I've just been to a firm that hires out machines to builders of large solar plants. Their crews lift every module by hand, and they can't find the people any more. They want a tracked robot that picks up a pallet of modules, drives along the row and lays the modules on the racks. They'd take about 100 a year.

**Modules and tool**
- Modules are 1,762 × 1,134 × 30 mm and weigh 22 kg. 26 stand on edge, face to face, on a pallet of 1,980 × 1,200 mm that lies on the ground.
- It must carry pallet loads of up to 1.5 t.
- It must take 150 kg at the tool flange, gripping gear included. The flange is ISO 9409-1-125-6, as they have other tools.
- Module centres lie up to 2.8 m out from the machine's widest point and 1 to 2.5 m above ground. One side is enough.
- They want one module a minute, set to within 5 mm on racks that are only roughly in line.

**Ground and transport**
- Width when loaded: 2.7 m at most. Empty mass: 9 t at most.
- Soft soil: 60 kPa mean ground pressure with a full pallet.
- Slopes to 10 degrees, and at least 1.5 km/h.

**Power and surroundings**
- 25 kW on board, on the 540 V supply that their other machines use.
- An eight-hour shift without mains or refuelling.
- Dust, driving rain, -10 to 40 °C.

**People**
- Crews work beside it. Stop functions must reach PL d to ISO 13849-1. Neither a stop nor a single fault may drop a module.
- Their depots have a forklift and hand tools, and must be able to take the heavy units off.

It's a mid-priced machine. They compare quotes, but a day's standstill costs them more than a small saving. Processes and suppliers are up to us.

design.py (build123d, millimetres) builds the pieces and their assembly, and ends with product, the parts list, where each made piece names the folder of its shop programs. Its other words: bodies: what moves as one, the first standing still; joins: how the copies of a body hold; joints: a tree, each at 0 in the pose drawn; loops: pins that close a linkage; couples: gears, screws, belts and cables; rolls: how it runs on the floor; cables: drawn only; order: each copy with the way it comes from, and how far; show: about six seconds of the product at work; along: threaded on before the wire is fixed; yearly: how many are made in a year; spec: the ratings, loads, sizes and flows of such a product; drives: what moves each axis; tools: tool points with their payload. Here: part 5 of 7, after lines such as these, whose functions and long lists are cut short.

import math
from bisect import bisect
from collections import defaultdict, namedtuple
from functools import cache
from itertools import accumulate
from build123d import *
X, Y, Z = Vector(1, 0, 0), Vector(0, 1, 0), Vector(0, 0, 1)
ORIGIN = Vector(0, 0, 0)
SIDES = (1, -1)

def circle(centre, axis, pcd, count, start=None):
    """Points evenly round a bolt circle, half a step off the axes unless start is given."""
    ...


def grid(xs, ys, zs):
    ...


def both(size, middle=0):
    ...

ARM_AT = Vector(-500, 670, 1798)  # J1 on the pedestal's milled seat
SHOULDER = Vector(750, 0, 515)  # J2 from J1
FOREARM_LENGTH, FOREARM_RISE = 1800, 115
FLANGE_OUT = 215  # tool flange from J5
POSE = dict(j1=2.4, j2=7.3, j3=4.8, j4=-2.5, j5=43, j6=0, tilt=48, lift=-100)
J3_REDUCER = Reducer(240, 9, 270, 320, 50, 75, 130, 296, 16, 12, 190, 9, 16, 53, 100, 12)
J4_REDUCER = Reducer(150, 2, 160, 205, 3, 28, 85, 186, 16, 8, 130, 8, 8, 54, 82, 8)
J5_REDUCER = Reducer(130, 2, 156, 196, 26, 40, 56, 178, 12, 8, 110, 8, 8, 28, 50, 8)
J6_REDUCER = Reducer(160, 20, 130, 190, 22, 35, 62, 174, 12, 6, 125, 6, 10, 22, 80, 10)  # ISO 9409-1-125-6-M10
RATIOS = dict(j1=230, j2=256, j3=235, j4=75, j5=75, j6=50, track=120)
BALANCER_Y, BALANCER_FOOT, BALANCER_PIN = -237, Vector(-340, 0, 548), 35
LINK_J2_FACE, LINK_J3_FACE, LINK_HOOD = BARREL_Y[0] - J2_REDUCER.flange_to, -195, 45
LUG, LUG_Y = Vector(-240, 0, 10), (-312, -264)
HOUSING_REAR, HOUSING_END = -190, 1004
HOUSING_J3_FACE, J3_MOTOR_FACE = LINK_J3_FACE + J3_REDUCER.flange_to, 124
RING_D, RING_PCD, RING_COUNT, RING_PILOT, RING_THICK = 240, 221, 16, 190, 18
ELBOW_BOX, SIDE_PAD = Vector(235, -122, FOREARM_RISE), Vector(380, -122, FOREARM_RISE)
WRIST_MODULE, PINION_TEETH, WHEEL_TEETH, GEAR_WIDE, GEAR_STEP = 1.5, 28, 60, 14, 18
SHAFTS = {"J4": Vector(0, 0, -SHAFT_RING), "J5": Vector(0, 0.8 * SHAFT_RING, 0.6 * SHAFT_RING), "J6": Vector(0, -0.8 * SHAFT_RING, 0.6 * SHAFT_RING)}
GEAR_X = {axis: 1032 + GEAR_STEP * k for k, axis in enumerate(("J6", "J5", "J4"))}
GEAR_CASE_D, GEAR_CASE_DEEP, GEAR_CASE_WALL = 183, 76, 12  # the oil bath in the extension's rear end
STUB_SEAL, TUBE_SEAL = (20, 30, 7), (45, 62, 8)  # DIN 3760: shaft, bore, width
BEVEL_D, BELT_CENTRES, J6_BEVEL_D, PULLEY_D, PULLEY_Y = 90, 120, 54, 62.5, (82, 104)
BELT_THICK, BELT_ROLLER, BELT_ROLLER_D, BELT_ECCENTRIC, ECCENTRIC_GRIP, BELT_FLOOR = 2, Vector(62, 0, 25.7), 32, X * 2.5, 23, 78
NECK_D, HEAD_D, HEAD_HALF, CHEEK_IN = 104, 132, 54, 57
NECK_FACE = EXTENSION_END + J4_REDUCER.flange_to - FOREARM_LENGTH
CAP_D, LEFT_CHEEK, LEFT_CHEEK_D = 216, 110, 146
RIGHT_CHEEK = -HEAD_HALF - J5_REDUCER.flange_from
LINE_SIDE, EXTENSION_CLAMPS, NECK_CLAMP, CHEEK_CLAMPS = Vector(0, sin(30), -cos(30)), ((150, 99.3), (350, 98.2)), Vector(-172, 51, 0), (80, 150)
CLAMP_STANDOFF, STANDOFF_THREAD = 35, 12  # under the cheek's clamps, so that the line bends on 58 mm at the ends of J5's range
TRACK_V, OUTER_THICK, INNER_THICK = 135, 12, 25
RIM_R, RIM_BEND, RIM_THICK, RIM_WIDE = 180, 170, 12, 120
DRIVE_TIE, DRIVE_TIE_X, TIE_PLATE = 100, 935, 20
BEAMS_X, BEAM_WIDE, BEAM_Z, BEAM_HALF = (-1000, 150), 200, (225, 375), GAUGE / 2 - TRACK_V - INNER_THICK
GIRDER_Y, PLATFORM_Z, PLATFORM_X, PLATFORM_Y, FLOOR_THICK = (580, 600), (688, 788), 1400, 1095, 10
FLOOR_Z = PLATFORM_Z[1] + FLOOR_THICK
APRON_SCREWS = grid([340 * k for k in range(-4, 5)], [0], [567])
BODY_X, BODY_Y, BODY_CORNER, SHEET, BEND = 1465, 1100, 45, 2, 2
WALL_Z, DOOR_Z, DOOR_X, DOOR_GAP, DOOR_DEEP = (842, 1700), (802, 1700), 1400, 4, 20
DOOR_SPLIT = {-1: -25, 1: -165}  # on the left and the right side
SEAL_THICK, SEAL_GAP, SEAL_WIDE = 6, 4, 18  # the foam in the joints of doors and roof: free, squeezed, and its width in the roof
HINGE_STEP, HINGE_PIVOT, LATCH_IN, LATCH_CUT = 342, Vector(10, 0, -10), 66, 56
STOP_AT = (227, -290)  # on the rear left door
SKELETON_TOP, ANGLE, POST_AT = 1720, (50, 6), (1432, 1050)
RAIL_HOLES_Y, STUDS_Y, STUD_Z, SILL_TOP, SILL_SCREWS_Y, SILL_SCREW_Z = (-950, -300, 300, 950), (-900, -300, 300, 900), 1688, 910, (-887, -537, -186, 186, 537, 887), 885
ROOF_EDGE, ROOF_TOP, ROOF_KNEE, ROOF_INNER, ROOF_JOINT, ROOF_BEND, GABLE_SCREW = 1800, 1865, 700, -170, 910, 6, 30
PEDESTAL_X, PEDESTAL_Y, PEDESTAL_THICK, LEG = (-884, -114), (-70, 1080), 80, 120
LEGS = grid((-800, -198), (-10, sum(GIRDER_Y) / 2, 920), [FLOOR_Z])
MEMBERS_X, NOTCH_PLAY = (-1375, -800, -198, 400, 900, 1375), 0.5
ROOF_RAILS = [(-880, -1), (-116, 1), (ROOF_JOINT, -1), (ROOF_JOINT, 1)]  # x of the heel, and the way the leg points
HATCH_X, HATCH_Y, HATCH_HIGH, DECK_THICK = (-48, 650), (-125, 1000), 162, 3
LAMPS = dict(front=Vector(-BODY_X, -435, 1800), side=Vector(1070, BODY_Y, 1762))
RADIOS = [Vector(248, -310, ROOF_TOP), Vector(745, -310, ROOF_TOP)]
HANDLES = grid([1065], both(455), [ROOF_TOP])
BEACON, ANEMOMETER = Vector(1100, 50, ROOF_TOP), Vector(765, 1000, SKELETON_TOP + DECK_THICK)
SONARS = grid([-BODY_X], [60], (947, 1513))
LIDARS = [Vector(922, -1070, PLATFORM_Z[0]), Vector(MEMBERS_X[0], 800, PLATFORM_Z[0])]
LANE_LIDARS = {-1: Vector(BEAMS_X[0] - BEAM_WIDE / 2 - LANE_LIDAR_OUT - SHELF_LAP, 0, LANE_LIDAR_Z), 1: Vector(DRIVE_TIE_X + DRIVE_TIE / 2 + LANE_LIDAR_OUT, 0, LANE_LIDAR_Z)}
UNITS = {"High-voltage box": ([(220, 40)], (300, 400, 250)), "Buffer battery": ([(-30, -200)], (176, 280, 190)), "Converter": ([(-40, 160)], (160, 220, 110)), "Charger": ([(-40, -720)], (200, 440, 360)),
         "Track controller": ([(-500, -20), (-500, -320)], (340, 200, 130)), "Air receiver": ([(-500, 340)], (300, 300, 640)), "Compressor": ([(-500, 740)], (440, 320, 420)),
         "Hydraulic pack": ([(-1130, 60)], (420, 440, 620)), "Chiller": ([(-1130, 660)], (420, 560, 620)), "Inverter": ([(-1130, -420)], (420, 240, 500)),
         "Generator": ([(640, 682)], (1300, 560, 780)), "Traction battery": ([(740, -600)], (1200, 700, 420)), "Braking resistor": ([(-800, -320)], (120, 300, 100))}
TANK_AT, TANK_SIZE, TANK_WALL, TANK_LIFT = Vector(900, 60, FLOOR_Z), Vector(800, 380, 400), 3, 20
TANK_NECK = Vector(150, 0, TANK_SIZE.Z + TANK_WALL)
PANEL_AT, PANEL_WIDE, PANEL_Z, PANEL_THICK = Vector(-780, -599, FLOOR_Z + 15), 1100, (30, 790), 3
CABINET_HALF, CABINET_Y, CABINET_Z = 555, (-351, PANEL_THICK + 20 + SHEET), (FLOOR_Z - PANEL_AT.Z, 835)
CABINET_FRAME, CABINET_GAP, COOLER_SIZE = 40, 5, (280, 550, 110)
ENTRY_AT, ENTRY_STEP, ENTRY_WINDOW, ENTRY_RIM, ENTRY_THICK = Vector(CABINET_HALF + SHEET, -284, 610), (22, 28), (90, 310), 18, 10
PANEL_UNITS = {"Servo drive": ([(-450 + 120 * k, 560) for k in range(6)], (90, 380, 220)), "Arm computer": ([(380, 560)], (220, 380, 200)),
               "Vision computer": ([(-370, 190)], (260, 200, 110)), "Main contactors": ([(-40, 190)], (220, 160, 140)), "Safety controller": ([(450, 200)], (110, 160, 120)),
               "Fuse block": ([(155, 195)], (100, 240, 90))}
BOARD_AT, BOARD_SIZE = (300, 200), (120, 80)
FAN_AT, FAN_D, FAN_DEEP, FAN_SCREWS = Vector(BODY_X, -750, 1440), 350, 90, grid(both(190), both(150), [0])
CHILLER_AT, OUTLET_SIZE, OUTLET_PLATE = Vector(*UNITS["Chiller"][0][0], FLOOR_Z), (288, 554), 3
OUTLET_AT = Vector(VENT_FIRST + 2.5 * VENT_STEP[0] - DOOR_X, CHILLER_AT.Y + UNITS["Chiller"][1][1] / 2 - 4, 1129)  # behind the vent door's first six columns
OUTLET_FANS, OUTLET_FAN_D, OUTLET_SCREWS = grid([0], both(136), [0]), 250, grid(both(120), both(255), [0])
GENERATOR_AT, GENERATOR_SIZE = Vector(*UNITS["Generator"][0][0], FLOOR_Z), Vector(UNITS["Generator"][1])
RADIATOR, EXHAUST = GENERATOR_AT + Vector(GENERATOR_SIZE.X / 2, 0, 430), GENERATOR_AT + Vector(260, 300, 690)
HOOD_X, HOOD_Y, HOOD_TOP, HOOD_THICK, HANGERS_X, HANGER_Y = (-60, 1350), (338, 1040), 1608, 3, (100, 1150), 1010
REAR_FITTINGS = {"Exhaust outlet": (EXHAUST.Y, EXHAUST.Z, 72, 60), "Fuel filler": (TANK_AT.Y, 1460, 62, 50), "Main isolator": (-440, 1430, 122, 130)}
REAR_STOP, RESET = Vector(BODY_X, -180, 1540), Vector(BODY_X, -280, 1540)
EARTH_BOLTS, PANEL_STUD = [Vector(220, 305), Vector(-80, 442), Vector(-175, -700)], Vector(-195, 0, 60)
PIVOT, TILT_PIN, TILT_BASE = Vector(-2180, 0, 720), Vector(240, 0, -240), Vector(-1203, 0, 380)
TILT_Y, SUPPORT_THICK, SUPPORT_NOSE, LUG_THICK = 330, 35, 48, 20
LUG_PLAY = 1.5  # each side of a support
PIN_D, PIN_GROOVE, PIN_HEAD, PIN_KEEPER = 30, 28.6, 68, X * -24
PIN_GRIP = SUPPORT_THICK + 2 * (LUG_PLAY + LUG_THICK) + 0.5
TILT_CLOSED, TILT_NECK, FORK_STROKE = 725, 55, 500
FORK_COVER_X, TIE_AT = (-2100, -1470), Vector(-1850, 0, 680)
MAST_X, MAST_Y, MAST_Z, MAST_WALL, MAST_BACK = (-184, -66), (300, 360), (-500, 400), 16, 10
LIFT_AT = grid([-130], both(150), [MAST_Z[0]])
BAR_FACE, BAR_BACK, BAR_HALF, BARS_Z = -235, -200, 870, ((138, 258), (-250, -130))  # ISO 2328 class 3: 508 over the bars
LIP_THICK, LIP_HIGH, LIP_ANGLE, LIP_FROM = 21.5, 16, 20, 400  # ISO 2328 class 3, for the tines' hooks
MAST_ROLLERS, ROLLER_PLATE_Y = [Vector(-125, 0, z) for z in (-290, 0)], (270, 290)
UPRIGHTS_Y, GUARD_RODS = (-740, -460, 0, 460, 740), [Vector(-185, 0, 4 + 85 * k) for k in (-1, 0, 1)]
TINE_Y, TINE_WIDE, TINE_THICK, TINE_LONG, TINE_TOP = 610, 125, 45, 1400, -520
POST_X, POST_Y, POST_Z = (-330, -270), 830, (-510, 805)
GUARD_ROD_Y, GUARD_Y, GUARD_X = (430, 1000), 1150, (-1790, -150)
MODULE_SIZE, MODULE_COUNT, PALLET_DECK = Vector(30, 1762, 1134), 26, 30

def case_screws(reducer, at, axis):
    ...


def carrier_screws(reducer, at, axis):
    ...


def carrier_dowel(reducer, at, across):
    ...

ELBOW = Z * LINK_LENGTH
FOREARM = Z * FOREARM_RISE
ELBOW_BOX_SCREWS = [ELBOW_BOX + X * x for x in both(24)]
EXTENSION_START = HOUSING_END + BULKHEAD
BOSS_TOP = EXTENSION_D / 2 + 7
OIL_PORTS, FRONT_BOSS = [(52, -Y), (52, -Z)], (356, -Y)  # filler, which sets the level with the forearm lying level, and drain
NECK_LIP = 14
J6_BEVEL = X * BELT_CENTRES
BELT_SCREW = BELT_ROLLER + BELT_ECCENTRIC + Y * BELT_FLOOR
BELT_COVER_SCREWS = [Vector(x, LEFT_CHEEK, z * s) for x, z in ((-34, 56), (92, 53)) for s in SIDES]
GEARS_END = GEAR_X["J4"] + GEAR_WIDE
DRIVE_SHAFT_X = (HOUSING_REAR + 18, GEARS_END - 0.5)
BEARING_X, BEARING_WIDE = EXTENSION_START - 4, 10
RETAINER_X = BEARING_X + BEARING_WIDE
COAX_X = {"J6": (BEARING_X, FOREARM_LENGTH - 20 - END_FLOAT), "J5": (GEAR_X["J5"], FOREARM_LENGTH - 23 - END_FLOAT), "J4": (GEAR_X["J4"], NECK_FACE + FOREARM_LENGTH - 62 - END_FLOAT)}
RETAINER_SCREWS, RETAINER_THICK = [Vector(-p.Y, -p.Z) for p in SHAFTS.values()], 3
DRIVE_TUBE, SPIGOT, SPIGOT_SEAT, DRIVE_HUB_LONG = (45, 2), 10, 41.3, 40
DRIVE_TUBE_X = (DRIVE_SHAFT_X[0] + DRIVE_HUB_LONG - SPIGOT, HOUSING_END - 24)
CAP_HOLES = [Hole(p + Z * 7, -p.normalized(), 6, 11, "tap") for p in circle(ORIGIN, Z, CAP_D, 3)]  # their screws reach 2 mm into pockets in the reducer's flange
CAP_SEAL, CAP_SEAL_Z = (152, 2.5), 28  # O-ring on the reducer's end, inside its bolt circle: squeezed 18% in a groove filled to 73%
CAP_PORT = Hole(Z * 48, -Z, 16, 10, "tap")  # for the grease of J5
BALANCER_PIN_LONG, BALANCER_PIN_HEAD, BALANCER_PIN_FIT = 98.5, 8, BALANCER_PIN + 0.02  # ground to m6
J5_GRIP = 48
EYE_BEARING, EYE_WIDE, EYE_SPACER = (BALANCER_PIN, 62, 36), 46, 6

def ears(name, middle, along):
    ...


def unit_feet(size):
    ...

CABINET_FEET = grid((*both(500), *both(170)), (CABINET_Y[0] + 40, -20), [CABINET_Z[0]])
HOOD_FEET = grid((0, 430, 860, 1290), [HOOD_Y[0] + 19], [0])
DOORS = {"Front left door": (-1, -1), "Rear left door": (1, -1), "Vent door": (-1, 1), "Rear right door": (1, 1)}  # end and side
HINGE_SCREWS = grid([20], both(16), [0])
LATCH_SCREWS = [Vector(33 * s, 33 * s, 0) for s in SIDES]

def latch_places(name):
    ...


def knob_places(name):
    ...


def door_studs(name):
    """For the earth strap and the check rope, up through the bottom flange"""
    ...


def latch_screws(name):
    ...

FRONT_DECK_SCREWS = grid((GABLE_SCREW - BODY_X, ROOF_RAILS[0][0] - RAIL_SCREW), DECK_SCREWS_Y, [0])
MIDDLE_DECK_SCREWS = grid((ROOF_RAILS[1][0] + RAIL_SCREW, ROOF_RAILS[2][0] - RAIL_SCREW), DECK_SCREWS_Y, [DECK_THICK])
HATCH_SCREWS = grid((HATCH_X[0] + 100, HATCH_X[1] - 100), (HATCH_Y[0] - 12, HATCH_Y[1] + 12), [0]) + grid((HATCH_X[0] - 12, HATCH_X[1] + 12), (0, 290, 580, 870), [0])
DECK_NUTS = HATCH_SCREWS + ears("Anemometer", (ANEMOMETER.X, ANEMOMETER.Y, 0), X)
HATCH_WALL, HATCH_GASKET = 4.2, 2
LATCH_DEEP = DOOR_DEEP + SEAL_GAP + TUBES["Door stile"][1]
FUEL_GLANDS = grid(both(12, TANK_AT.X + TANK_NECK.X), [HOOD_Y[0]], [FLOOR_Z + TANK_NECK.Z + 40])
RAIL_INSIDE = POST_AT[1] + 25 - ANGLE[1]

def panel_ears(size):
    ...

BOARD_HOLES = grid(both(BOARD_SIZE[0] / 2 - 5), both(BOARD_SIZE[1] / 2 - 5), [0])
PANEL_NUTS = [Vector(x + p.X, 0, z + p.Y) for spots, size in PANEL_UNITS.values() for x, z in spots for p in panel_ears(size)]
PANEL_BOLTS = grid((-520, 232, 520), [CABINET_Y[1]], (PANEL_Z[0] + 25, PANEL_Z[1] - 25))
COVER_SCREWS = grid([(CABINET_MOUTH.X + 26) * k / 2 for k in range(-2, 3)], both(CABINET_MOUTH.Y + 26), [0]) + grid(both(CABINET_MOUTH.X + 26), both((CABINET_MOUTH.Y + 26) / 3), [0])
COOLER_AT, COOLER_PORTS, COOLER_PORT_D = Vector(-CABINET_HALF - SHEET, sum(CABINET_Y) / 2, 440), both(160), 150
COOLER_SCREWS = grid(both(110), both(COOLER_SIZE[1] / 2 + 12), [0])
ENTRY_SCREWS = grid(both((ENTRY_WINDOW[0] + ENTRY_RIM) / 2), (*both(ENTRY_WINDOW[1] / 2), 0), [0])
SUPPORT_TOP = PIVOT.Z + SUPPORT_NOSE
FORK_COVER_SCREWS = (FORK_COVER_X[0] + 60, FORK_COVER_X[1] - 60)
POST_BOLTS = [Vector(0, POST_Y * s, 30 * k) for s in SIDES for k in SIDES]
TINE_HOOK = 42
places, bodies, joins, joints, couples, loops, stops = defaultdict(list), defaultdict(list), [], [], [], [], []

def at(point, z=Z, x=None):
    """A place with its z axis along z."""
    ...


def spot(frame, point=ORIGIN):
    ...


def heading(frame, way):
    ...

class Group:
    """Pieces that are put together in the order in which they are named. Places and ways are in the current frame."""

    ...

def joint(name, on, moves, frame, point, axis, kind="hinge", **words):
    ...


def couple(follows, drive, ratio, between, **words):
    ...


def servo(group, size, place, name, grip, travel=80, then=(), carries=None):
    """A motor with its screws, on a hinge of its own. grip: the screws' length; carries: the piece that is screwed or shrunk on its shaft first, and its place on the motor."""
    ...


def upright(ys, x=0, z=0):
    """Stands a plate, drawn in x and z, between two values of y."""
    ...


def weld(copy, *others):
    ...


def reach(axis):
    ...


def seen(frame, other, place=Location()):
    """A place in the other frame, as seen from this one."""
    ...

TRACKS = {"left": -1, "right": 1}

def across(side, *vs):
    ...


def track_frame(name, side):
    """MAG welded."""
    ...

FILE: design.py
# Chassis


def chassis_group():
    """MAG welded, and painted as one."""
    chassis = Group("chassis", "frame")
    beams = chassis.put("Cross beam", [at((x, -BEAM_HALF, sum(BEAM_Z) / 2), Y) for x in BEAMS_X])
    for name, side in TRACKS.items():
        frame, inner = track_frame(name, side)
        chassis.take(frame, Y * side, 40)
        weld(inner, *beams)
        face = -TRACK_V - INNER_THICK
        rim = chassis.put("Drive rim", upright(across(side, face, face - RIM_WIDE)), X, 40, weld=[inner, beams[1]])
        chassis.put("Tie plate", upright(across(side, face - RIM_WIDE, face - RIM_WIDE + TIE_PLATE)), X, 40, weld=rim)
    tie = chassis.put("Drive tie", at((DRIVE_TIE_X, RIM_WIDE - BEAM_HALF, BEAM_Z[0] + DRIVE_TIE / 2), Y), X, 130, weld=["Tie plate-1", "Tie plate-2"])
    for (end, p), holder in zip(LANE_LIDARS.items(), (beams[0], tie)):
        chassis.put("Lidar shelf", at(p, Z, X * end), X * end, 80, weld=holder)
    girders = chassis.put("Girder", [upright([y * s for y in GIRDER_Y]) for s in SIDES], Z, 40, weld=beams)
    for s, girder in zip(SIDES, girders):
        chassis.put("Apron boss", [at(p + Y * (GIRDER_Y[1] * s), Y * s) for p in APRON_SCREWS], Y * s, 20, weld=girder)
    supports, lugs = [], lambda y: [upright((y + s * SUPPORT_THICK / 2, y + s * (SUPPORT_THICK / 2 + LUG_THICK))) for s in SIDES]
    for y in both(TILT_Y):
        supports.append(chassis.put("Fork support", upright(both(SUPPORT_THICK / 2, y)), Z, 40, weld=beams[0]))
        chassis.put("Cylinder lug", lugs(y), [Vector(-20, 0, 20), Z * 420], weld=[beams[0], supports[-1]])
    chassis.put("Support tie", at(TIE_AT - Y * (TILT_Y - SUPPORT_THICK / 2), Y), Z, 160, weld=supports)
    level = sum(PLATFORM_Z) / 2
    members = chassis.put("Cross member", [at((x, 50 - PLATFORM_Y, level), Y, -X) for x in MEMBERS_X], Z, 110, weld=girders)
    joins.extend([a, b, "weld"] for a in supports for b in members[:2])
    for s in SIDES:
        chassis.put("Side member", at((-PLATFORM_X, (PLATFORM_Y - 25) * s, level), X, Y), Y * s, 40, weld=members)
    floors = {s: chassis.put(name, Pos(Z * PLATFORM_Z[1]), Z, 40, weld=[*members, f"Side member-{1 if s > 0 else 2}"]) for name, s in (("Left floor", -1), ("Right floor", 1))}
    for s, girder in zip(SIDES, girders):
        weld(girder, floors[s])
    legs = [chassis.put("Pedestal leg", Pos(p), Z, 40, weld=floors[1 if p.Y > 0 else -1]) for p in LEGS]
    posts = {(e, s): chassis.put("Corner post", Pos(POST_AT[0] * e, POST_AT[1] * s, FLOOR_Z), Z, 40, weld=floors[s]) for e in SIDES for s in SIDES}
    rail = lambda x, y, z, way: at((x, y, z), way.cross(-Z), way)
    sides = []
    for s in SIDES:
        stile = chassis.put("Door stile", Pos(DOOR_SPLIT[s], (BODY_Y - DOOR_DEEP - SEAL_GAP - 15) * s, FLOOR_Z), Z, 40, weld=floors[s])
        sides.append(chassis.put("Side rail", rail(0, (POST_AT[1] + 25) * s, SKELETON_TOP, Y * -s), Z, 60, weld=[posts[1, s], posts[-1, s], stile]))
    for e in SIDES:
        for piece, z in (("Sill", SILL_TOP), ("End rail", SKELETON_TOP)):
            chassis.put(piece, rail((BODY_X - SHEET) * e, 0, z, X * -e), X * e, 60, weld=[posts[e, 1], posts[e, -1]])
    chassis.put("Kick plate", at(X * (BODY_X - 9), X, Y), X, 40, weld=[*floors.values(), "Sill-1"])
    for x, way in ROOF_RAILS:
        chassis.put("Roof rail", rail(x, 0, SKELETON_TOP, X * way), Z, 60, weld=sides)
    chassis.put("Pedestal plate", Pos(Z * SKELETON_TOP), Z, 40, weld=legs)
    return chassis, posts


# Inside the body


def fuel_tank():
    tank = Group("fuel tank", "frame", Pos(TANK_AT))
    shell = tank.put("Tank shell")
    ends = [tank.put("Tank end", Rot(0, 0, 90 - 90 * s), X * s, 20, weld=shell) for s in SIDES]
    lid = tank.put("Tank lid", Pos(Z * TANK_SIZE.Z), Z, 20, weld=[shell, *ends])
    tank.put("Tank filler", Pos(TANK_NECK), Z, 380, weld=lid)
    return tank


def control_panel():
    panel = Group("control panel", "frame", Pos(PANEL_AT))
    sheet = panel.put("Control panel")
    corners = [Vector(BOARD_AT[0] + p.X, PANEL_THICK, BOARD_AT[1] + p.Y) for p in BOARD_HOLES]
    panel.put("Standoff", [at(p, -Y) for p in corners], Y, 20, press=sheet)
    panel.put("Clinch nut M5", [at(p + Y * PANEL_THICK, Y) for p in PANEL_NUTS], Y, 20, press=sheet)
    panel.put("Stud M6x16", at(PANEL_STUD + Y * PANEL_THICK, -Y), Y, 20, press=sheet)
    panel.screws("Nut M6", [PANEL_STUD], -Y)
    panel.put("Stop relay board", at((BOARD_AT[0], PANEL_THICK - 10, BOARD_AT[1]), -Y), -Y, 20)
    panel.screws("Screw M3x8", [p - Y * 11.6 for p in corners], -Y)
    for name, (spots, size) in PANEL_UNITS.items():
        panel.put(name, [at((x, 0, z), -Y) for x, z in spots], -Y, 40)
        panel.screws("Button screw M5x10", [(x + p.X, -3, z + p.Y) for x, z in spots for p in panel_ears(size)], -Y)
    return panel


def control_cabinet(robot):
    """The empty cabinet is bolted down, with sealant under the bolts' heads; then the wired panel goes onto its studs, and the cover on."""
    box, mouth = Group("cabinet", "frame", Pos(PANEL_AT)), at((0, CABINET_Y[0], sum(CABINET_Z) / 2), -Y)
    cooler, entry = at(COOLER_AT, -X, -Y), at(ENTRY_AT, X, Y)
    shell = box.put("Cabinet shell")
    ends = [box.put(piece, at(X * x, X, Y), X * s, 20, weld=shell) for piece, x, s in (("Cooler end", COOLER_AT.X, -1), ("Entry end", CABINET_HALF, 1))]
    frame = box.put("Cabinet frame", mouth, -Y, 20, weld=[shell, *ends])
    for end, place, screws, s in zip(ends, (cooler, entry), (COOLER_SCREWS, ENTRY_SCREWS), SIDES):
        box.put("Clinch nut M5", [at(spot(place, p - Z * SHEET), X * s) for p in screws], [X * (20 * s), Y * -500], press=end)
    box.put("Cover standoff", [mouth * Pos(p) for p in COVER_SCREWS], -Y, 20, press=frame)
    box.put("Stud M6x35", [at(p, -Y) for p in PANEL_BOLTS], Y, 40, press=shell)
    box.put("Cover spacer", [at(p - Y * SHEET, -Y) for p in PANEL_BOLTS], -Y, 400)
    box.put("Cabinet seal", mouth * Pos(Z * PANEL_THICK), -Y, 20, glue=frame)
    box.put("Entry plate", entry, X, 60)
    box.screws("Button screw M5x16", [spot(entry, p + Z * ENTRY_THICK) for p in ENTRY_SCREWS], X)
    robot.on("frame", box.frame)
    robot.take(box, [Z * 10, X * 30, Y * -600], 0)
    robot.screws("Bolt M10x16", [p + Z * SHEET for p in CABINET_FEET], Z, then=[Z * 60, Y * -600])
    robot.put("Cabinet cooler", cooler, -X, 200)
    robot.screws("Button screw M5x10", [spot(cooler, p + Z * 3) for p in COOLER_SCREWS], -X)
    robot.take(control_panel(), -Y, 600)
    robot.screws("Nut M6", [(p.X, 0, p.Z) for p in PANEL_BOLTS], -Y)
    cover = mouth * at(Z * (PANEL_THICK + CABINET_GAP), -Z)
    robot.put("Cabinet cover", cover, [Y * -10, Z * 8, X * 30, Y * -200])
    robot.screws("Button screw M5x8", [spot(cover, p - Z * SHEET) for p in COVER_SCREWS], -Y, then=[Y * -20, X * 20, Y * -200])
    robot.on("frame", Location())


def chiller_duct(robot):
    duct, halves = Group("chiller duct", "frame", at(OUTLET_AT, Y)), []
    flange = duct.put("Outlet plate")
    for turn in (0, 180):
        halves.append(duct.put("Outlet half", Rot(0, 0, turn), Z, 200, weld=[flange, *halves]))
    robot.take(duct, Y, 200)
    robot.screws("Button screw M5x10", [spot(duct.frame, p + Z * OUTLET_PLATE) for p in OUTLET_SCREWS], Y)


def engine(robot):
    """The generator slides in under its hood, and is bolted down from the hood's open ends."""
    hood = Group("engine hood", "frame")
    sheet = hood.put("Engine hood")
    hood.put("Clinch nut", [at((x, HANGER_Y, HOOD_TOP - HOOD_THICK), -Z) for x in HANGERS_X], -Z, 20, press=sheet)
    hood.put("Hose grommet", [at(p, Y) for p in FUEL_GLANDS], Y, 20, snap=sheet)
    robot.take(hood, [Z * 20, Y * 1500], 0)
    robot.screws("Bolt M6x10", [p + Z * (FLOOR_Z + HOOD_THICK) for p in HOOD_FEET], Z, then=[Z * 30, Y * 1000])
    robot.put("Hood hanger", [Pos(X * x) for x in HANGERS_X], [Y * -60, Z * 150])
    robot.screws("Button screw M6x10", grid(HANGERS_X, [RAIL_INSIDE - HOOD_THICK], [STUD_Z]), -Y, then=[Y * -60, Z * 100])
    robot.screws("Button screw M6x10", grid(HANGERS_X, [HANGER_Y], [HOOD_TOP + HOOD_THICK]), Z)
    generator = robot.put("Generator", Pos(GENERATOR_AT), [Z * 8, Y * 1500])
    for s in SIDES:
        robot.screws("Bolt M10x16", [GENERATOR_AT + p + Z * 6 for p in unit_feet(tuple(GENERATOR_SIZE)) if p.X * s > 0], Z, then=[Z * 10, X * (100 * s), Y * 1000])
    robot.put("Duct seal", Pos(RADIATOR), X, 200, glue=generator)


def equipment(robot):
    """Each unit slides in through a doorway, the inner ones first."""
    for name, (spots, size) in UNITS.items():
        if name == "Generator":
            engine(robot)
            continue
        for x, y in spots:
            side = 1 if y > 0 or name == "Buffer battery" else -1
            out = [X * 200, Y * -700] if name == "Charger" else [Y * (1500 * side)]
            robot.put(name, Pos(x, y, FLOOR_Z), [Z * 20, *out])
            robot.screws("Bolt M10x16", [Vector(x, y, FLOOR_Z + 6) + p for p in unit_feet(size)], Z, then=[Z * (size[2] + 30), *out])


# Body


def fitting(group, name, place, nuts=False, travel=20):
    """A fitting on its two screws, which take nuts behind thin sheet."""
    way = Vector(heading(place, Z))
    group.put(name, place, way, travel)
    group.screws("Button screw M5x12" if nuts else "Button screw M5x10", [spot(place, p) for p in ears(name, Z * 3, X)], way)
    if nuts:
        group.screws("Nut M5", [spot(place, p) for p in ears(name, Z * -SHEET, X)], -way)


def door_frame(name):
    end, side = DOORS[name]
    return at((DOOR_X * end, BODY_Y * side, sum(DOOR_Z) / 2), Y * side, X * -end)

def hang_door(robot, name):
    body, frame = name.lower(), door_frame(name)
    group = Group(body, body, frame)
    leaf = group.put(name)
    studs, up = door_studs(name)
    group.put("Stud M6x16", [at(p, up) for p in studs], -up, 20, press=leaf)
    group.screws("Nut M6", [p + up * SHEET for p in studs], up)
    group.put("Clinch nut M4", [at(p - Z * SHEET, -Z) for p in latch_screws(name)], -Z, 20, press=leaf)
    group.put("Door buffer", [Pos(p) for p in knob_places(name)], Z, 20, snap=leaf)
    if name == "Vent door":
        group.put("Outlet seal", frame.inverse() * at((OUTLET_AT.X, BODY_Y - SHEET, OUTLET_AT.Z), -Y), -Z, 30, glue=leaf)
    robot.on(body, frame)
    robot.take(group, Z, 60)
    robot.screws("Button screw M5x8", [p + Y * (HINGE_STEP * k) for p in HINGE_SCREWS for k in (-1, 0, 1)], Z)
    latches = {}
    for k, p in enumerate(latch_places(name)):
        latch = f"{body} latch {k + 1}"
        housing, handle = robot.unit([("Latch housing", None), ("Latch handle", latch)], Pos(p), Z, 70)
        robot.screws("Button screw M4x8", [p + q + Z * 3 for q in LATCH_SCREWS], Z)
        over = [X * 400, Z * 300] if DOORS[name][0] > 0 else [X * -300 + up * (HINGE_STEP - p.dot(up)), X * -830, Z * -40, up * 500]
        robot.put("Latch tongue", Pos(p), [Z * -12, *over], body=latch)
        robot.screws("Button screw M5x10", [p - Z * (LATCH_DEEP + 4)], -Z, latch, over)
        joint(latch, body, latch, frame, p, Z, range=[0, 90], holds_by=[housing, handle])
        latches[latch] = 90
    # The range runs to where the hinge bottoms; the check rope stops the door just before
    joint(body, "frame", body, frame, HINGE_PIVOT, -Y, range=[0, 100], after=latches)
    return leaf


def roof_group(name, shell, gables, ys):
    roof = Group(name, "frame")
    sheet = roof.put(shell)
    for piece, x, turn, way in gables:
        end = roof.put(piece, Pos(X * x) * Rot(0, 0, turn), X * -way, 60, weld=sheet)
        roof.put("Clinch nut", [Pos(x + GABLE_SCREW * way, y, SKELETON_TOP + SHEET) for y in ys], [Z * 5, X * (60 * way), Z * -60], press=end)
    return roof, [Vector(x + GABLE_SCREW * way, y, SKELETON_TOP - ANGLE[1]) for _, x, _, way in gables for y in ys]


def stop_button(group, name, place, way_in):
    """The head latches when pressed and is twisted to release; only its stroke is a joint"""
    group.unit([("Stop button body", None), ("Stop button head", name)], place, Vector(heading(place, Z)), 30)
    group.put("Stop button nut", place, way_in)
    group.put("Stop button contacts", place, way_in)
    joint(name, group.body, name, group.frame * place, Z * 39, -Z, "slide", range=[0, 5])


def rear_fittings(wall, sheet):
    outside = lambda y, z: at((0, -y, z), -X, Z)
    halves = []
    for turn in (0, 180):
        halves.append(wall.put("Duct half", Pos(0, -RADIATOR.Y, RADIATOR.Z) * Rot(turn, 0, 0), X, 200, weld=[sheet, *halves]))
    for name, (y, z, _, deep) in REAR_FITTINGS.items():
        fitting(wall, name, outside(y, z), True, deep + 10)
    fan = outside(FAN_AT.Y, FAN_AT.Z)
    wall.put("Extract fan", fan, -X, FAN_DEEP + 10)
    wall.screws("Button screw M5x12", [spot(fan, p + Z * 3) for p in FAN_SCREWS], -X)
    wall.screws("Nut M5", [spot(fan, p - Z * SHEET) for p in FAN_SCREWS], X)
    stop_button(wall, "rear stop button", outside(REAR_STOP.Y, REAR_STOP.Z), [X * 60])
    wall.put("Reset button", outside(RESET.Y, RESET.Z), -X, 50)
    wall.put("Reset button nut", outside(RESET.Y, RESET.Z), X, 50)


def bodywork(robot):
    for piece, end in (("Front wall", -1), ("Rear wall", 1)):
        wall = Group(piece.lower(), "frame", at((BODY_X * end, 0, 0), Z, X * -end))
        sheet = wall.put(piece)
        if end > 0:
            rear_fittings(wall, sheet)
        wall.put("Stud M6x16", [at((0, y, STUD_Z), X) for y in STUDS_Y], -X, 20, press=sheet)
        if end < 0:
            wall.put("Sonar", [at((0, p.Y, p.Z), -X) for p in SONARS], -X, 50)
            wall.put("Nut M20", [at((SHEET, p.Y, p.Z), X) for p in SONARS], X, 50)
        robot.on("frame", wall.frame)
        robot.take(wall, -X, 80)
        robot.screws("Button screw M8x16", grid([0], SILL_SCREWS_Y, [SILL_SCREW_Z]), -X)
        robot.screws("Nut M8", grid([SHEET + ANGLE[1]], SILL_SCREWS_Y, [SILL_SCREW_Z]), X, then=[X * 35, Z * -50, Y * -2400])
        robot.screws("Nut M6", grid([SHEET + ANGLE[1]], STUDS_Y, [STUD_Z]), X)
    robot.on("frame", Location())
    for k, s in enumerate(SIDES):
        robot.put("Door seal", at((DOOR_SPLIT[s], (BODY_Y - DOOR_DEEP - SEAL_GAP) * s, FLOOR_Z), Z, X * s), Y * s, 40, glue=f"Door stile-{k + 1}")
        robot.put("Eaves seal", at((-DOOR_X * s, (POST_AT[1] + 25) * s, SKELETON_TOP - 40), Z, X * s), Y * s, 40, glue=f"Side rail-{k + 1}")
    for name in sorted(DOORS, key=DOORS.get, reverse=True):  # the rear ones first, whose latches are reached by the front doorways
        hang_door(robot, name)
    robot.on("rear left door", door_frame("Rear left door"))
    stop_button(robot, "stop button", Pos(*STOP_AT), [Z * -150, Y * -500])
    robot.on("frame", Location())
    main, screws = roof_group("main roof", "Main roof", [("Front gable", -BODY_X, 0, 1), ("Rear gable", ROOF_JOINT - 2, 0, -1)], RAIL_HOLES_Y[:2])
    fitting(main, "Work lamp", at(LAMPS["front"], -X, Y), nuts=True)
    for p in RADIOS:
        fitting(main, "Radio box", Pos(p), nuts=True)
    lid, more = roof_group("rear lid", "Rear lid", [("Lid gable", ROOF_JOINT + 2, 0, 1), ("Lid gable", BODY_X, 180, -1)], RAIL_HOLES_Y)
    fitting(lid, "Work lamp", at(LAMPS["side"], Y, X), nuts=True)
    fitting(lid, "Beacon", Pos(BEACON), nuts=True)
    for p in HANDLES:
        fitting(lid, "Lid handle", at(p, Z, Y), nuts=True)
    robot.take(main, Z, 40)
    robot.put("Roof seal", Pos(X * (ROOF_JOINT - 2)), X, 40, glue="Rear gable-1")
    robot.put("Step seal", Pos(-BODY_X, ROOF_INNER, SKELETON_TOP), Z, 160, glue="Main roof-1")
    robot.put("Pedestal seal", Pos(Z * SKELETON_TOP), [Vector(20, -20, 0), Z * 90, X * 900], glue="Pedestal plate-1")
    robot.take(lid, [X * 3, Z * 160], 0)
    robot.put("Deck seal", at((ROOF_JOINT + 2, ROOF_INNER + SEAL_THICK, SKELETON_TOP), Z, Y), Z, 160, glue="Lid gable-1")
    for p in screws + more:
        robot.screws("Screw M6x14", [p], -Z, then=[Z * -45, Vector(300 if p.X > 0 else -1200, 300, p.Z) - p, Z * 600])
    deck = Z * (SKELETON_TOP + 20 + SHEET)
    robot.put("Cover spacer", [Pos(p + Z * SKELETON_TOP) for p in FRONT_DECK_SCREWS], Z, 30)
    front = Group("front deck", "frame")
    sheet = front.put("Front deck", Pos(deck))
    front.put("Deck seal", at((PEDESTAL_X[0] - SEAL_GAP, BODY_Y - SEAL_THICK, SKELETON_TOP), Z, -Y), X, 20, glue=sheet)
    robot.take(front, Z, 40)
    robot.screws("Button screw M6x30", [p + deck for p in FRONT_DECK_SCREWS], Z)
    middle = Group("middle deck", "frame", Pos(Z * SKELETON_TOP))
    sheet = middle.put("Middle deck")
    middle.put("Clinch nut M5", [at(p, -Z) for p in DECK_NUTS], -Z, 20, press=sheet)
    robot.take(middle, Z, 200)
    robot.screws("Button screw M6x10", [p + Z * SKELETON_TOP for p in MIDDLE_DECK_SCREWS], Z)
    fitting(robot, "Anemometer", Pos(ANEMOMETER))
    fitting(robot, "Lidar", at(LIDARS[0], -Z))
    fitting(robot, "Lidar", at(LIDARS[1], -Z, Y))
    for p in LANE_LIDARS.values():
        fitting(robot, "Lidar", at(p, -Z, Y))
    seat = SKELETON_TOP + DECK_THICK
    robot.put("Hatch gasket", Pos(Z * seat), Z, 200, glue=sheet)
    robot.put("Hatch", Pos(Z * (seat + HATCH_GASKET)), Z, 200)
    robot.screws("Button screw M5x12", [p + Z * (seat + HATCH_GASKET + HATCH_WALL) for p in HATCH_SCREWS], Z)


# Fork

MAST = Pos(PIVOT) * Rot(0, POSE["tilt"], 0)
CARRIAGE = MAST * Pos(Z * POSE["lift"])


def carriage_group():
    carriage = Group("carriage", "carriage", CARRIAGE)
    bars = carriage.put("Carriage bar", [at(((BAR_FACE + BAR_BACK) / 2, 0, sum(zs) / 2), Z * s) for zs, s in zip(BARS_Z, SIDES)])
    carriage.put("Carriage upright", [upright(both(10, y)) for y in UPRIGHTS_Y], X, 60, weld=bars)
    carriage.put("Lift lug", Pos(Z * BARS_Z[0][1]), Z, 30, weld=bars[0])
    for s in SIDES:
        side = carriage.put("Roller plate", upright([y * s for y in ROLLER_PLATE_Y]), X, 60, weld=bars)
        for p in MAST_ROLLERS:
            name, place = f"mast roller {len(places['Mast roller']) + 1}", at(p + Y * (ROLLER_PLATE_Y[1] * s), Y * s)
            weld(carriage.unit([("Mast roller stub", None), ("Mast roller", name)], place, Y * s, 40)[0], side)
            joint(name, "carriage", name, CARRIAGE * place, Z * 30, Z)
    return carriage


def mast_group():
    mast = Group("mast", "mast", MAST)
    back = mast.put("Mast back", at(X * MAST_X[1], X, Y))
    channels = mast.put("Mast channel", [at((sum(MAST_X) / 2, MAST_Y[1] * s, MAST_Z[0]), Z, X * -s) for s in SIDES], -X, 40, weld=back)
    mast.put("Mast foot", Pos(Z * (MAST_Z[0] - 20)), -Z, 30, weld=[back, *channels])
    gap = SUPPORT_THICK / 2 + LUG_PLAY
    mast.put("Mast lug", [upright((y + s * gap, y + s * (gap + LUG_THICK))) for y in both(TILT_Y) for s in SIDES], X, 40, weld=back)
    for p in LIFT_AT:
        mast.unit([("Lift barrel", None), ("Lift rod", "carriage", Pos(p.X, p.Y, BARS_Z[0][1] + POSE["lift"]))], Pos(p), -X, 100)
    mast.screws("Screw M16x40", [p - Z * 20 for p in LIFT_AT], -Z)
    mast.take(carriage_group(), Z, 900)
    mast.on("carriage", CARRIAGE)
    mast.screws("Screw M16x50", [(p.X, p.Y, BARS_Z[0][1] + 25) for p in LIFT_AT], Z)
    # By the cylinders' position sensors, the safety controller lets the mast tilt past 48 degrees only with the carriage right down, and then bars the lift:
    # the back posts stay 35 mm or more from the front wall.
    joint("fork tilt", "frame", "mast", MAST, ORIGIN, Y, range=reach("tilt"), after={"fork lift": reach("lift")[0]})
    joint("fork lift", "mast", "carriage", MAST, sum(LIFT_AT, ORIGIN) / 2, Z, "slide", range=reach("lift"))
    return mast


def pin_joint(robot, point, side, body):
    """A headed pin from outside, the screw that keeps it from turning, and its circlip."""
    play, along = (LUG_PLAY, Vector(heading(MAST, X))) if body == "mast" else (0, X)
    head = at(Vector(point) + Y * (side * (TILT_Y + SUPPORT_THICK / 2 + play + LUG_THICK)), Y * -side, along)
    robot.put("Fork pin", head, [Y * (90 * side), Z * -150], body=body)
    robot.screws("Button screw M8x16", [spot(head, PIN_KEEPER - Z * 6)], Y * side, body, [Z * -250])
    robot.put("Circlip", head * Pos(Z * (PIN_GRIP + 0.05)), [Y * (-20 * side), Z * -150], body=body)


def fork(robot):
    robot.on("frame", Location())
    for k, y in enumerate(both(TILT_Y)):
        robot.put("Pivot bush", at(PIVOT + Y * (y - 15), Y), Y, 50, press=f"Fork support-{k + 1}")
    eye = Vector(spot(MAST, TILT_PIN))
    way = (eye - TILT_BASE).normalized()
    for name, side in TRACKS.items():
        line = lambda p: at(p + Y * (TILT_Y * side), way.cross(-Y), way)
        robot.unit([("Tilt barrel", f"{name} tilt barrel"), ("Tilt rod", f"{name} tilt rod", line(eye))], line(TILT_BASE), [X * -80, Z * -200])
        pin_joint(robot, TILT_BASE, side, "frame")
        joint(f"{name} tilt swing", "frame", f"{name} tilt barrel", line(TILT_BASE), ORIGIN, Y, range=[-10, 10])
        drawn = (eye - TILT_BASE).length - TILT_CLOSED
        joint(f"{name} tilt stroke", f"{name} tilt barrel", f"{name} tilt rod", line(eye), ORIGIN, X, "slide", range=[round(-drawn, 1), round(FORK_STROKE - drawn, 1)])
        loops.append({"between": [f"{name} tilt rod", "mast"], "at": spot(line(eye)), "axis": [0, 1, 0]})
    robot.take(mast_group(), -X, 400)
    for side in SIDES:
        pin_joint(robot, PIVOT, side, "mast")
        pin_joint(robot, eye, side, "mast")
    robot.put("Fork cover", Pos(Z * SUPPORT_TOP), [Z * 65, Y * 800])
    robot.screws("Button screw M8x16", grid(FORK_COVER_SCREWS, both(TILT_Y), [SUPPORT_TOP + SHEET]), Z)
    robot.on("carriage", CARRIAGE)
    for s in SIDES:
        robot.put("Tine", Pos(Y * (TINE_Y * s)), Y * s, 350)
        robot.screws("Screw M10x60", [(BAR_FACE + LIP_THICK / 2, TINE_Y * s, BARS_Z[0][1] + TINE_HOOK)], Z)
        post = Group(f"back post {s:+}", "carriage", CARRIAGE)
        tube = post.put("Back post", Pos(sum(POST_X) / 2, POST_Y * s, POST_Z[0]))
        post.put("Post block", [Pos((POST_X[1] + BAR_FACE) / 2, POST_Y * s, sum(zs) / 2) for zs in BARS_Z], X, 20, weld=tube)
        robot.take(post, Y * s, 100)
        robot.screws("Screw M12x55", [p + Vector(BAR_BACK, 0, sum(zs) / 2) for zs in BARS_Z for p in POST_BOLTS if p.Y * s > 0], X)
        guard, middle = Group(f"side guard {s:+}", "carriage", CARRIAGE), GUARD_RODS[1] + Y * (GUARD_ROD_Y[1] * s)
        end = guard.put("Guard plate", at(middle, Y * s))
        guard.put("Guard rod", [at(p + Y * (GUARD_ROD_Y[1] * s), Y * -s) for p in GUARD_RODS], Y * -s, 20, weld=end)
        arm = guard.put("Guard arm", at(middle + Y * (12 * s), Y * s), Y * s, 20, weld=end)
        for up in SIDES:
            guard.put("Guard gusset", at(middle + Vector(-4 * s * up, 12 * s, 30 * up), X * (s * up), Y * s), Y * s + Z * up, 20, weld=[end, arm])
        guard.put("Side guard", at((GUARD_X[0], (GUARD_Y + 20) * s, middle.Z), X, Y), Y * s, 20, weld=arm)
        robot.take(guard, Y * s, 600)
        robot.screws("Set screw M10x25", [(GUARD_RODS[1].X + 20 + 25, y, middle.Z) for y in UPRIGHTS_Y if y * s > 0], X)


def load(robot):
    robot.on("carriage", CARRIAGE)
    pallet = robot.put("Pallet", Pos(POST_X[0], 0, TINE_TOP), -X, 1500, rests=["Tine-1", "Tine-2"])
    stack = robot.put("Module stack", Pos(POST_X[0], 0, TINE_TOP + PALLET_DECK), -X, 1500, rests=[pallet, "Back post-1", "Back post-2"])
    robot.put("Top module", Pos(POST_X[0] - MODULE_SIZE.X * (MODULE_COUNT - 1), 0, TINE_TOP + PALLET_DECK), -X, 800, rests=[pallet, stack])


# Arm

BASE = Location(ARM_AT) * Rot(0, 0, 90)
COLUMN = BASE * Rot(0, 0, POSE["j1"])
LINK = COLUMN * Pos(SHOULDER) * Rot(0, POSE["j2"], 0)
HOUSING = LINK * Pos(ELBOW) * Rot(0, POSE["j3"], 0)
AXIAL = HOUSING * Pos(FOREARM)
NECK = AXIAL * Pos(X * FOREARM_LENGTH) * Rot(POSE["j4"], 0, 0)
WRIST = NECK * Rot(0, POSE["j5"], 0)
GRIPPER = WRIST * at(X * FLANGE_OUT, X, Z) * Rot(0, 0, POSE["j6"])


def dowel(group, reducer, face, across, out, casting, body=None):
    """Half of it stands out of the casting's face, and clocks the reducer's carrier. Its lands lie square to the line from the pilot."""
    d = reducer.dowel
    group.put(f"Dowel {d}x{2 * d}", at(carrier_dowel(reducer, face, across) - out * d, out, across), out, 45, body, press=f"{casting}-1")


def wrist_group():
    wrist = Group("wrist", "wrist", WRIST)
    wrist.put("Wrist fork")
    wrist.put("Wrist neck", seen(WRIST, NECK), -X, 260, "neck")
    wrist.on("neck", NECK)
    dowel(wrist, J4_REDUCER, X * NECK_FACE, Z, -X, "Wrist neck")
    dowel(wrist, J5_REDUCER, Y * -HEAD_HALF, X, -Y, "Wrist neck")
    wrist.put("Tool line clamp", at(NECK_CLAMP, Y), Y, 20)
    wrist.on("wrist", WRIST)
    j5 = at(Y * -HEAD_HALF, -Y)
    wrist.unit([("J5 reducer case", None), ("J5 reducer carrier", "neck", seen(WRIST, NECK, j5)), ("J5 input gear", "j5 input")], j5, -Y, 60)
    wrist.screws("Screw M8x25", case_screws(J5_REDUCER, Y * (-HEAD_HALF - J5_REDUCER.flange_to), Y), -Y)
    wrist.on("neck", NECK)
    wrist.screws("Screw M8x60", carrier_screws(J5_REDUCER, Y * (-HEAD_HALF - J5_GRIP), Y), -Y)
    roll = Rot(-POSE["j4"], 0, 0)
    wrist.unit([("Bevel gearbox housing", None), ("J5 bevel wheel", "j5 input"), ("J6 bevel wheel", "j6 bevel"), ("J5 bevel pinion", "j5 shaft", roll), ("J6 bevel pinion", "j6 shaft", roll)], Location(), Y, 210)
    wrist.on("wrist", WRIST)
    wrist.unit([("Cheek bearing inner", "neck"), ("Cheek bearing outer", None)], at(Y * 60, Y), Y, 60)
    wrist.unit([("Angle gearbox housing", None), ("Angle gearbox input", "j6 pulley"), ("Angle gearbox output", "j6 input")], Pos(J6_BEVEL), Y, 140)
    wrist.unit([("J6 reducer case", None), ("Tool flange", "gripper"), ("J6 input gear", "j6 input")], at(X * FLANGE_OUT, -X, Z), X, 60)
    wrist.screws("Screw M6x25", case_screws(J6_REDUCER, X * (FLANGE_OUT - J6_REDUCER.flange_from), X), X)
    wrist.put("Belt pulley", at(Y * PULLEY_Y[0], Y), Y, 30, "j6 bevel", press="J6 bevel wheel-1")
    wrist.put("Belt pulley", at(J6_BEVEL + Y * PULLEY_Y[0], Y), Y, 30, "j6 pulley", press="Angle gearbox input-1")
    wrist.step([wrist.copy("Toothed belt", at(Y * (PULLEY_Y[1] - 1), -Y))], None, 0, in_place="wound")  # slack, over the flanges
    wrist.unit([("Belt eccentric", None), ("Belt roller", "belt roller")], at(BELT_ROLLER + Y * BELT_FLOOR, Y), Y, 40)
    wrist.screws("Screw M8x35", [BELT_SCREW + Y * ECCENTRIC_GRIP], Y)
    cover = Group("belt cover", "wrist", WRIST)
    sheet = cover.put("Belt cover", at(Y * LEFT_CHEEK, Y))
    cover.put("Clinch nut", [at((x, LEFT_CHEEK, 0), -Y) for x in CHEEK_CLAMPS], -Y, 20, press=sheet)
    cover.put("Clamp standoff", [at((x, LEFT_CHEEK + 3, 0), Y) for x in CHEEK_CLAMPS], Y, 20)
    cover.put("Tool line clamp", [at((x, LEFT_CHEEK + 3 + CLAMP_STANDOFF, 0), Y) for x in CHEEK_CLAMPS], Y, 20)
    wrist.take(cover, Y, 20)
    wrist.screws("Button screw M5x12", [p + Y * 3 for p in BELT_COVER_SCREWS], Y)
    cap = at(Y * RIGHT_CHEEK, -Y)
    wrist.step([wrist.copy("Cap O-ring", cap * Pos(Z * CAP_SEAL_Z))], None, 0, in_place="opened")
    wrist.put("Wrist cap", cap, -Y, 40)
    wrist.put("Cap plug", cap * Pos(CAP_PORT.at), -Y, 20)
    for hole in CAP_HOLES:
        wrist.screws("Set screw M6x12", [spot(cap, hole.at)], Vector(heading(cap, -hole.axis)))
    joins.extend([a + "-1", b + "-1", "press"] for a, b in (("Bevel gearbox housing", "Wrist neck"), ("J5 bevel wheel", "J5 input gear"), ("Cheek bearing inner", "Bevel gearbox housing"),
                 ("Cheek bearing outer", "Wrist fork"), ("Angle gearbox housing", "Wrist fork"), ("J6 input gear", "Angle gearbox output")))
    joint("j5", "neck", "wrist", WRIST, ORIGIN, Y, range=reach("j5"))
    joint("j6", "wrist", "gripper", WRIST, X * FLANGE_OUT, X, range=reach("j6"))
    for name, on, point, axis in (("j5 input", "neck", Y * -HEAD_HALF, Y), ("j6 input", "wrist", J6_BEVEL, X), ("j6 pulley", "wrist", J6_BEVEL, Y), ("j6 bevel", "wrist", Y * HEAD_HALF, Y),
                                  ("belt roller", "wrist", BELT_ROLLER + Y * (sum(PULLEY_Y) / 2), Y)):
        joint(name, on, name, WRIST, point, axis)
    couple("j5 input", "j5", -RATIOS["j5"], ["J5 input gear-1", "J5 reducer case-1"], unit=True)
    couple("j5 shaft", "j5 input", -1, ["J5 bevel pinion-1", "J5 bevel wheel-1"], unit=True)
    couple("j6 input", "j6", RATIOS["j6"], ["J6 input gear-1", "Tool flange-1"], unit=True)
    couple("j6 pulley", "j6 input", -1, ["Angle gearbox input-1", "Angle gearbox output-1"], unit=True)
    couple("j6 bevel", "j6 pulley", 1, ["Belt pulley-1", "Belt pulley-2"], belt="Toothed belt-1")
    couples.append({"follows": "belt roller", "drive": "j6 pulley", "between": ["Belt roller-1", "Belt pulley-2"], "belt": "Toothed belt-1", "crossed": True})
    couple("j6 shaft", "j6 bevel", 1, ["J6 bevel pinion-1", "J6 bevel wheel-1"], unit=True)
    return wrist


def wrist_drive(forearm):
    """Three motors behind the elbow turn long shafts, whose pinions drive three shafts one inside the other."""
    forearm.on("forearm", AXIAL)
    shafts = {}
    for axis, offset in SHAFTS.items():
        name, face = axis.lower(), offset + X * HOUSING_REAR
        key = -Z if axis == "J4" else Z
        servo(forearm, "Wrist", at(face, -X, key), name, 30)
        shaft = Group(f"{name} drive shaft", f"{name} rotor", AXIAL)
        tube = shaft.put("Drive shaft", at(offset + X * DRIVE_TUBE_X[0], X))
        shaft.put("Drive hub", at(offset + X * DRIVE_SHAFT_X[0], X, key), -X, 20, weld=tube)
        shafts[axis] = shaft.put("Drive stub", at(offset + X * (DRIVE_TUBE_X[1] - SPIGOT), X), X, 20, weld=tube)
        forearm.take(shaft, X, 1200)
    plate = forearm.put("Bearing plate", at(X * HOUSING_END, X, Y), X, 100)
    forearm.put("Stub seal", [at(offset + X * (BEARING_X - STUB_SEAL[2] - 3), X) for offset in SHAFTS.values()], X, 90, press=plate)
    for axis, offset in SHAFTS.items():
        inner, outer = forearm.unit([("Shaft bearing inner", f"{axis.lower()} rotor"), ("Shaft bearing outer", None)], at(offset + X * BEARING_X, X), X, 80)
        joins.extend([[inner, shafts[axis], "press"], [outer, plate, "press"]])
    forearm.put("Bearing retainer", at(X * RETAINER_X, X, Y), X, 80)
    forearm.screws("Button screw M5x12", [(RETAINER_X + RETAINER_THICK, p.X, p.Y) for p in RETAINER_SCREWS], X)
    forearm.put("Gear case O-ring", at(X * (RETAINER_X + 1), X), X, 80)
    for axis, offset in SHAFTS.items():
        forearm.put("Bearing spacer", at(offset + X * RETAINER_X, X), X, 70, f"{axis.lower()} rotor")
    inside = None
    for axis, x in GEAR_X.items():
        name = axis.lower()
        for other, offset in SHAFTS.items():
            if other == axis:
                pinion = forearm.put("Wrist pinion", at(offset + X * x, X, offset.normalized()) * Rot(0, 0, 180 / PINION_TEETH), X, 70, f"{name} rotor", press=shafts[axis])
            else:
                forearm.put("Pinion spacer", at(offset + X * (x - (GEAR_STEP - GEAR_WIDE) * (x > GEAR_X[other])), X), X, 70, f"{other.lower()} rotor")
        tube = Group(f"{name} shaft", f"{name} shaft", AXIAL)
        shaft = tube.put(f"{axis} shaft", at(X * COAX_X[axis][0], X, Z))
        wheel = tube.put(f"{axis} gear", at(X * x, X, SHAFTS[axis].normalized()), -X, 40, press=shaft)
        if inside:
            forearm.put(f"{axis} thrust bearing", at(X * (x - GEAR_STEP + GEAR_WIDE), X), X, 780, inside)
            tube.put(f"{axis} sealing ring", at(X * (x + 13), X), -X, 30, press=shaft)
            tube.put(f"{axis} needle bearing", at(X * (x + 0.5), X), -X, 30, press=shaft)
        else:
            tube.put("Bearing spacer", at(X * RETAINER_X, X), -X, 30)
            inner, _ = tube.unit([("Shaft bearing inner", None), ("Shaft bearing outer", "forearm")], at(X * BEARING_X, X), -X, 30)
            joins.append([inner, shaft, "press"])
        forearm.take(tube, X, 780)
        joint(f"{name} shaft", "forearm", f"{name} shaft", AXIAL, X * x, X)
        couple(f"{name} rotor", f"{name} shaft", WHEEL_TEETH / PINION_TEETH, [pinion, wheel])
        inside = tube.body
    for axis, offset in SHAFTS.items():  # a screw in the stub's end draws spacers, pinion and inner ring against its shoulder
        forearm.put("Pinion washer", at(offset + X * GEARS_END, X), X, 20, f"{axis.lower()} rotor")
        forearm.screws("Screw M6x14", [offset + X * (GEARS_END + 3)], X, f"{axis.lower()} rotor")


def extension_group():
    """Its rear end is the gear case, which holds 0.6 l of oil."""
    extension = Group("extension", "forearm", AXIAL * Pos(X * EXTENSION_START))
    casting = extension.put("Extension")
    extension.put("Tube seal", at(X * GEAR_CASE_DEEP, X), -X, 100, press=casting)
    for x, way in OIL_PORTS:
        extension.put("Oil plug", at(X * x + way * BOSS_TOP, way), way, 20)
    return extension


def forearm_group():
    forearm = Group("forearm", "forearm", HOUSING)
    forearm.put("Arm housing")
    j3, motor = at(Y * LINK_J3_FACE, Y, Z), at(Y * J3_MOTOR_FACE, Y, -X)
    forearm.unit([("J3 reducer case", None), ("J3 reducer carrier", "link", seen(HOUSING, LINK, Pos(ELBOW) * j3))], j3, -Y, 100)
    forearm.screws("Screw M12x45", case_screws(J3_REDUCER, Y * (LINK_J3_FACE + J3_REDUCER.flange_from), Y), -Y)
    servo(forearm, "Axis", motor, "j3", 35, 300, carries=("J3 input gear", Location()))
    forearm.put("Elbow box", at(ELBOW_BOX, -Y), -Y, 20)
    forearm.screws("Screw M6x50", [p - Y * 40 for p in ELBOW_BOX_SCREWS], -Y)
    wrist_drive(forearm)
    forearm.take(extension_group(), X, 800)
    forearm.screws("Screw M10x50", circle(X * (EXTENSION_START + RING_THICK), X, RING_PCD, RING_COUNT), X)
    forearm.put("Tool line clamp", [at(X * (EXTENSION_START + x) + LINE_SIDE * r, LINE_SIDE) for x, r in EXTENSION_CLAMPS], LINE_SIDE, 20)
    j4 = at(X * (FOREARM_LENGTH + NECK_FACE), -X, Z)
    forearm.unit([("J4 reducer case", None), ("J4 reducer carrier", "neck", j4 * Rot(0, 0, -POSE["j4"])), ("J4 input sleeve", "j4 shaft")], j4, X, 420)
    forearm.screws("Screw M8x40", case_screws(J4_REDUCER, X * (FOREARM_LENGTH + NECK_FACE - J4_REDUCER.flange_from), X), X)
    forearm.take(wrist_group(), X, 320)
    forearm.on("neck", NECK)
    for p in carrier_screws(J4_REDUCER, X * (NECK_FACE + NECK_LIP), X):
        forearm.put("Screw M8x25", at(p, X), [X * 26, Vector(0, p.Y, p.Z) * 2])
    joint("j4", "forearm", "neck", NECK, X * NECK_FACE, X, range=reach("j4"))
    couple("j4 shaft", "j4", RATIOS["j4"], ["J4 input sleeve-1", "J4 reducer carrier-1"], unit=True)
    couple("j3 rotor", "j3", RATIOS["j3"], ["J3 input gear-1", "J3 reducer carrier-1"], unit=True)
    return forearm


def balancer(arm):
    """It pulls with 22 to 31 kN and takes 6,200 N m off J2 with the link level, which leaves the motor 5,100 N m at most under full payload."""
    foot, lug = BALANCER_FOOT + Y * BALANCER_Y, Vector(spot(seen(COLUMN, LINK), LUG + Y * BALANCER_Y))
    way = (lug - foot).normalized()
    line = lambda p: at(p, way.cross(Y), way)
    half, unit = EYE_BEARING[2] / 2, Group("balancer", "column", COLUMN)
    rings = [(f"Eye bearing {part}", body, at(p - Y * half, Y)) for p, *owners in ((foot, "column", "balancer"), (lug, "link", "balancer rod")) for part, body in zip(("inner", "outer"), owners)]
    unit.unit([("Balancer cylinder", "balancer"), ("Balancer rod", "balancer rod", line(lug)), *rings], line(foot))
    for piece, p, s, body in (("Eye spacer", foot, 1, None), ("Eye spacer", foot, -1, None), ("Eye spacer", lug, 1, "link"), ("Lug spacer", lug, -1, "link")):
        unit.put(piece, at(p + Y * (half * s), Y * s), Y * s, 20, body)
    arm.take(unit, [Z * 120, Vector(-100, -200, 200)], 0)
    for head, body, casting in ((foot - Y * (half + EYE_SPACER), "column", "Column-1"), (Vector(lug.X, LUG_Y[0], lug.Z), "link", "Link-1")):
        arm.put("Balancer pin", at(head, Y), -Y, 110, body, press=casting)
        arm.screws("Screw M10x120", [head - Y * BALANCER_PIN_HEAD], -Y, body)
    tip = lug + Y * (half + EYE_SPACER)
    arm.put("End washer", at(tip, Y), Y, 20, "link")
    arm.screws("Nut M10", [tip + Y * 4], Y, "link")
    joint("balancer swing", "column", "balancer", COLUMN, foot, Y, range=[-14, 10])
    joint("balancer stroke", "balancer", "balancer rod", COLUMN, lug, way, "slide", range=[-2, 475])
    loops.append({"between": ["balancer rod", "link"], "at": spot(COLUMN, lug), "axis": heading(COLUMN, Y)})
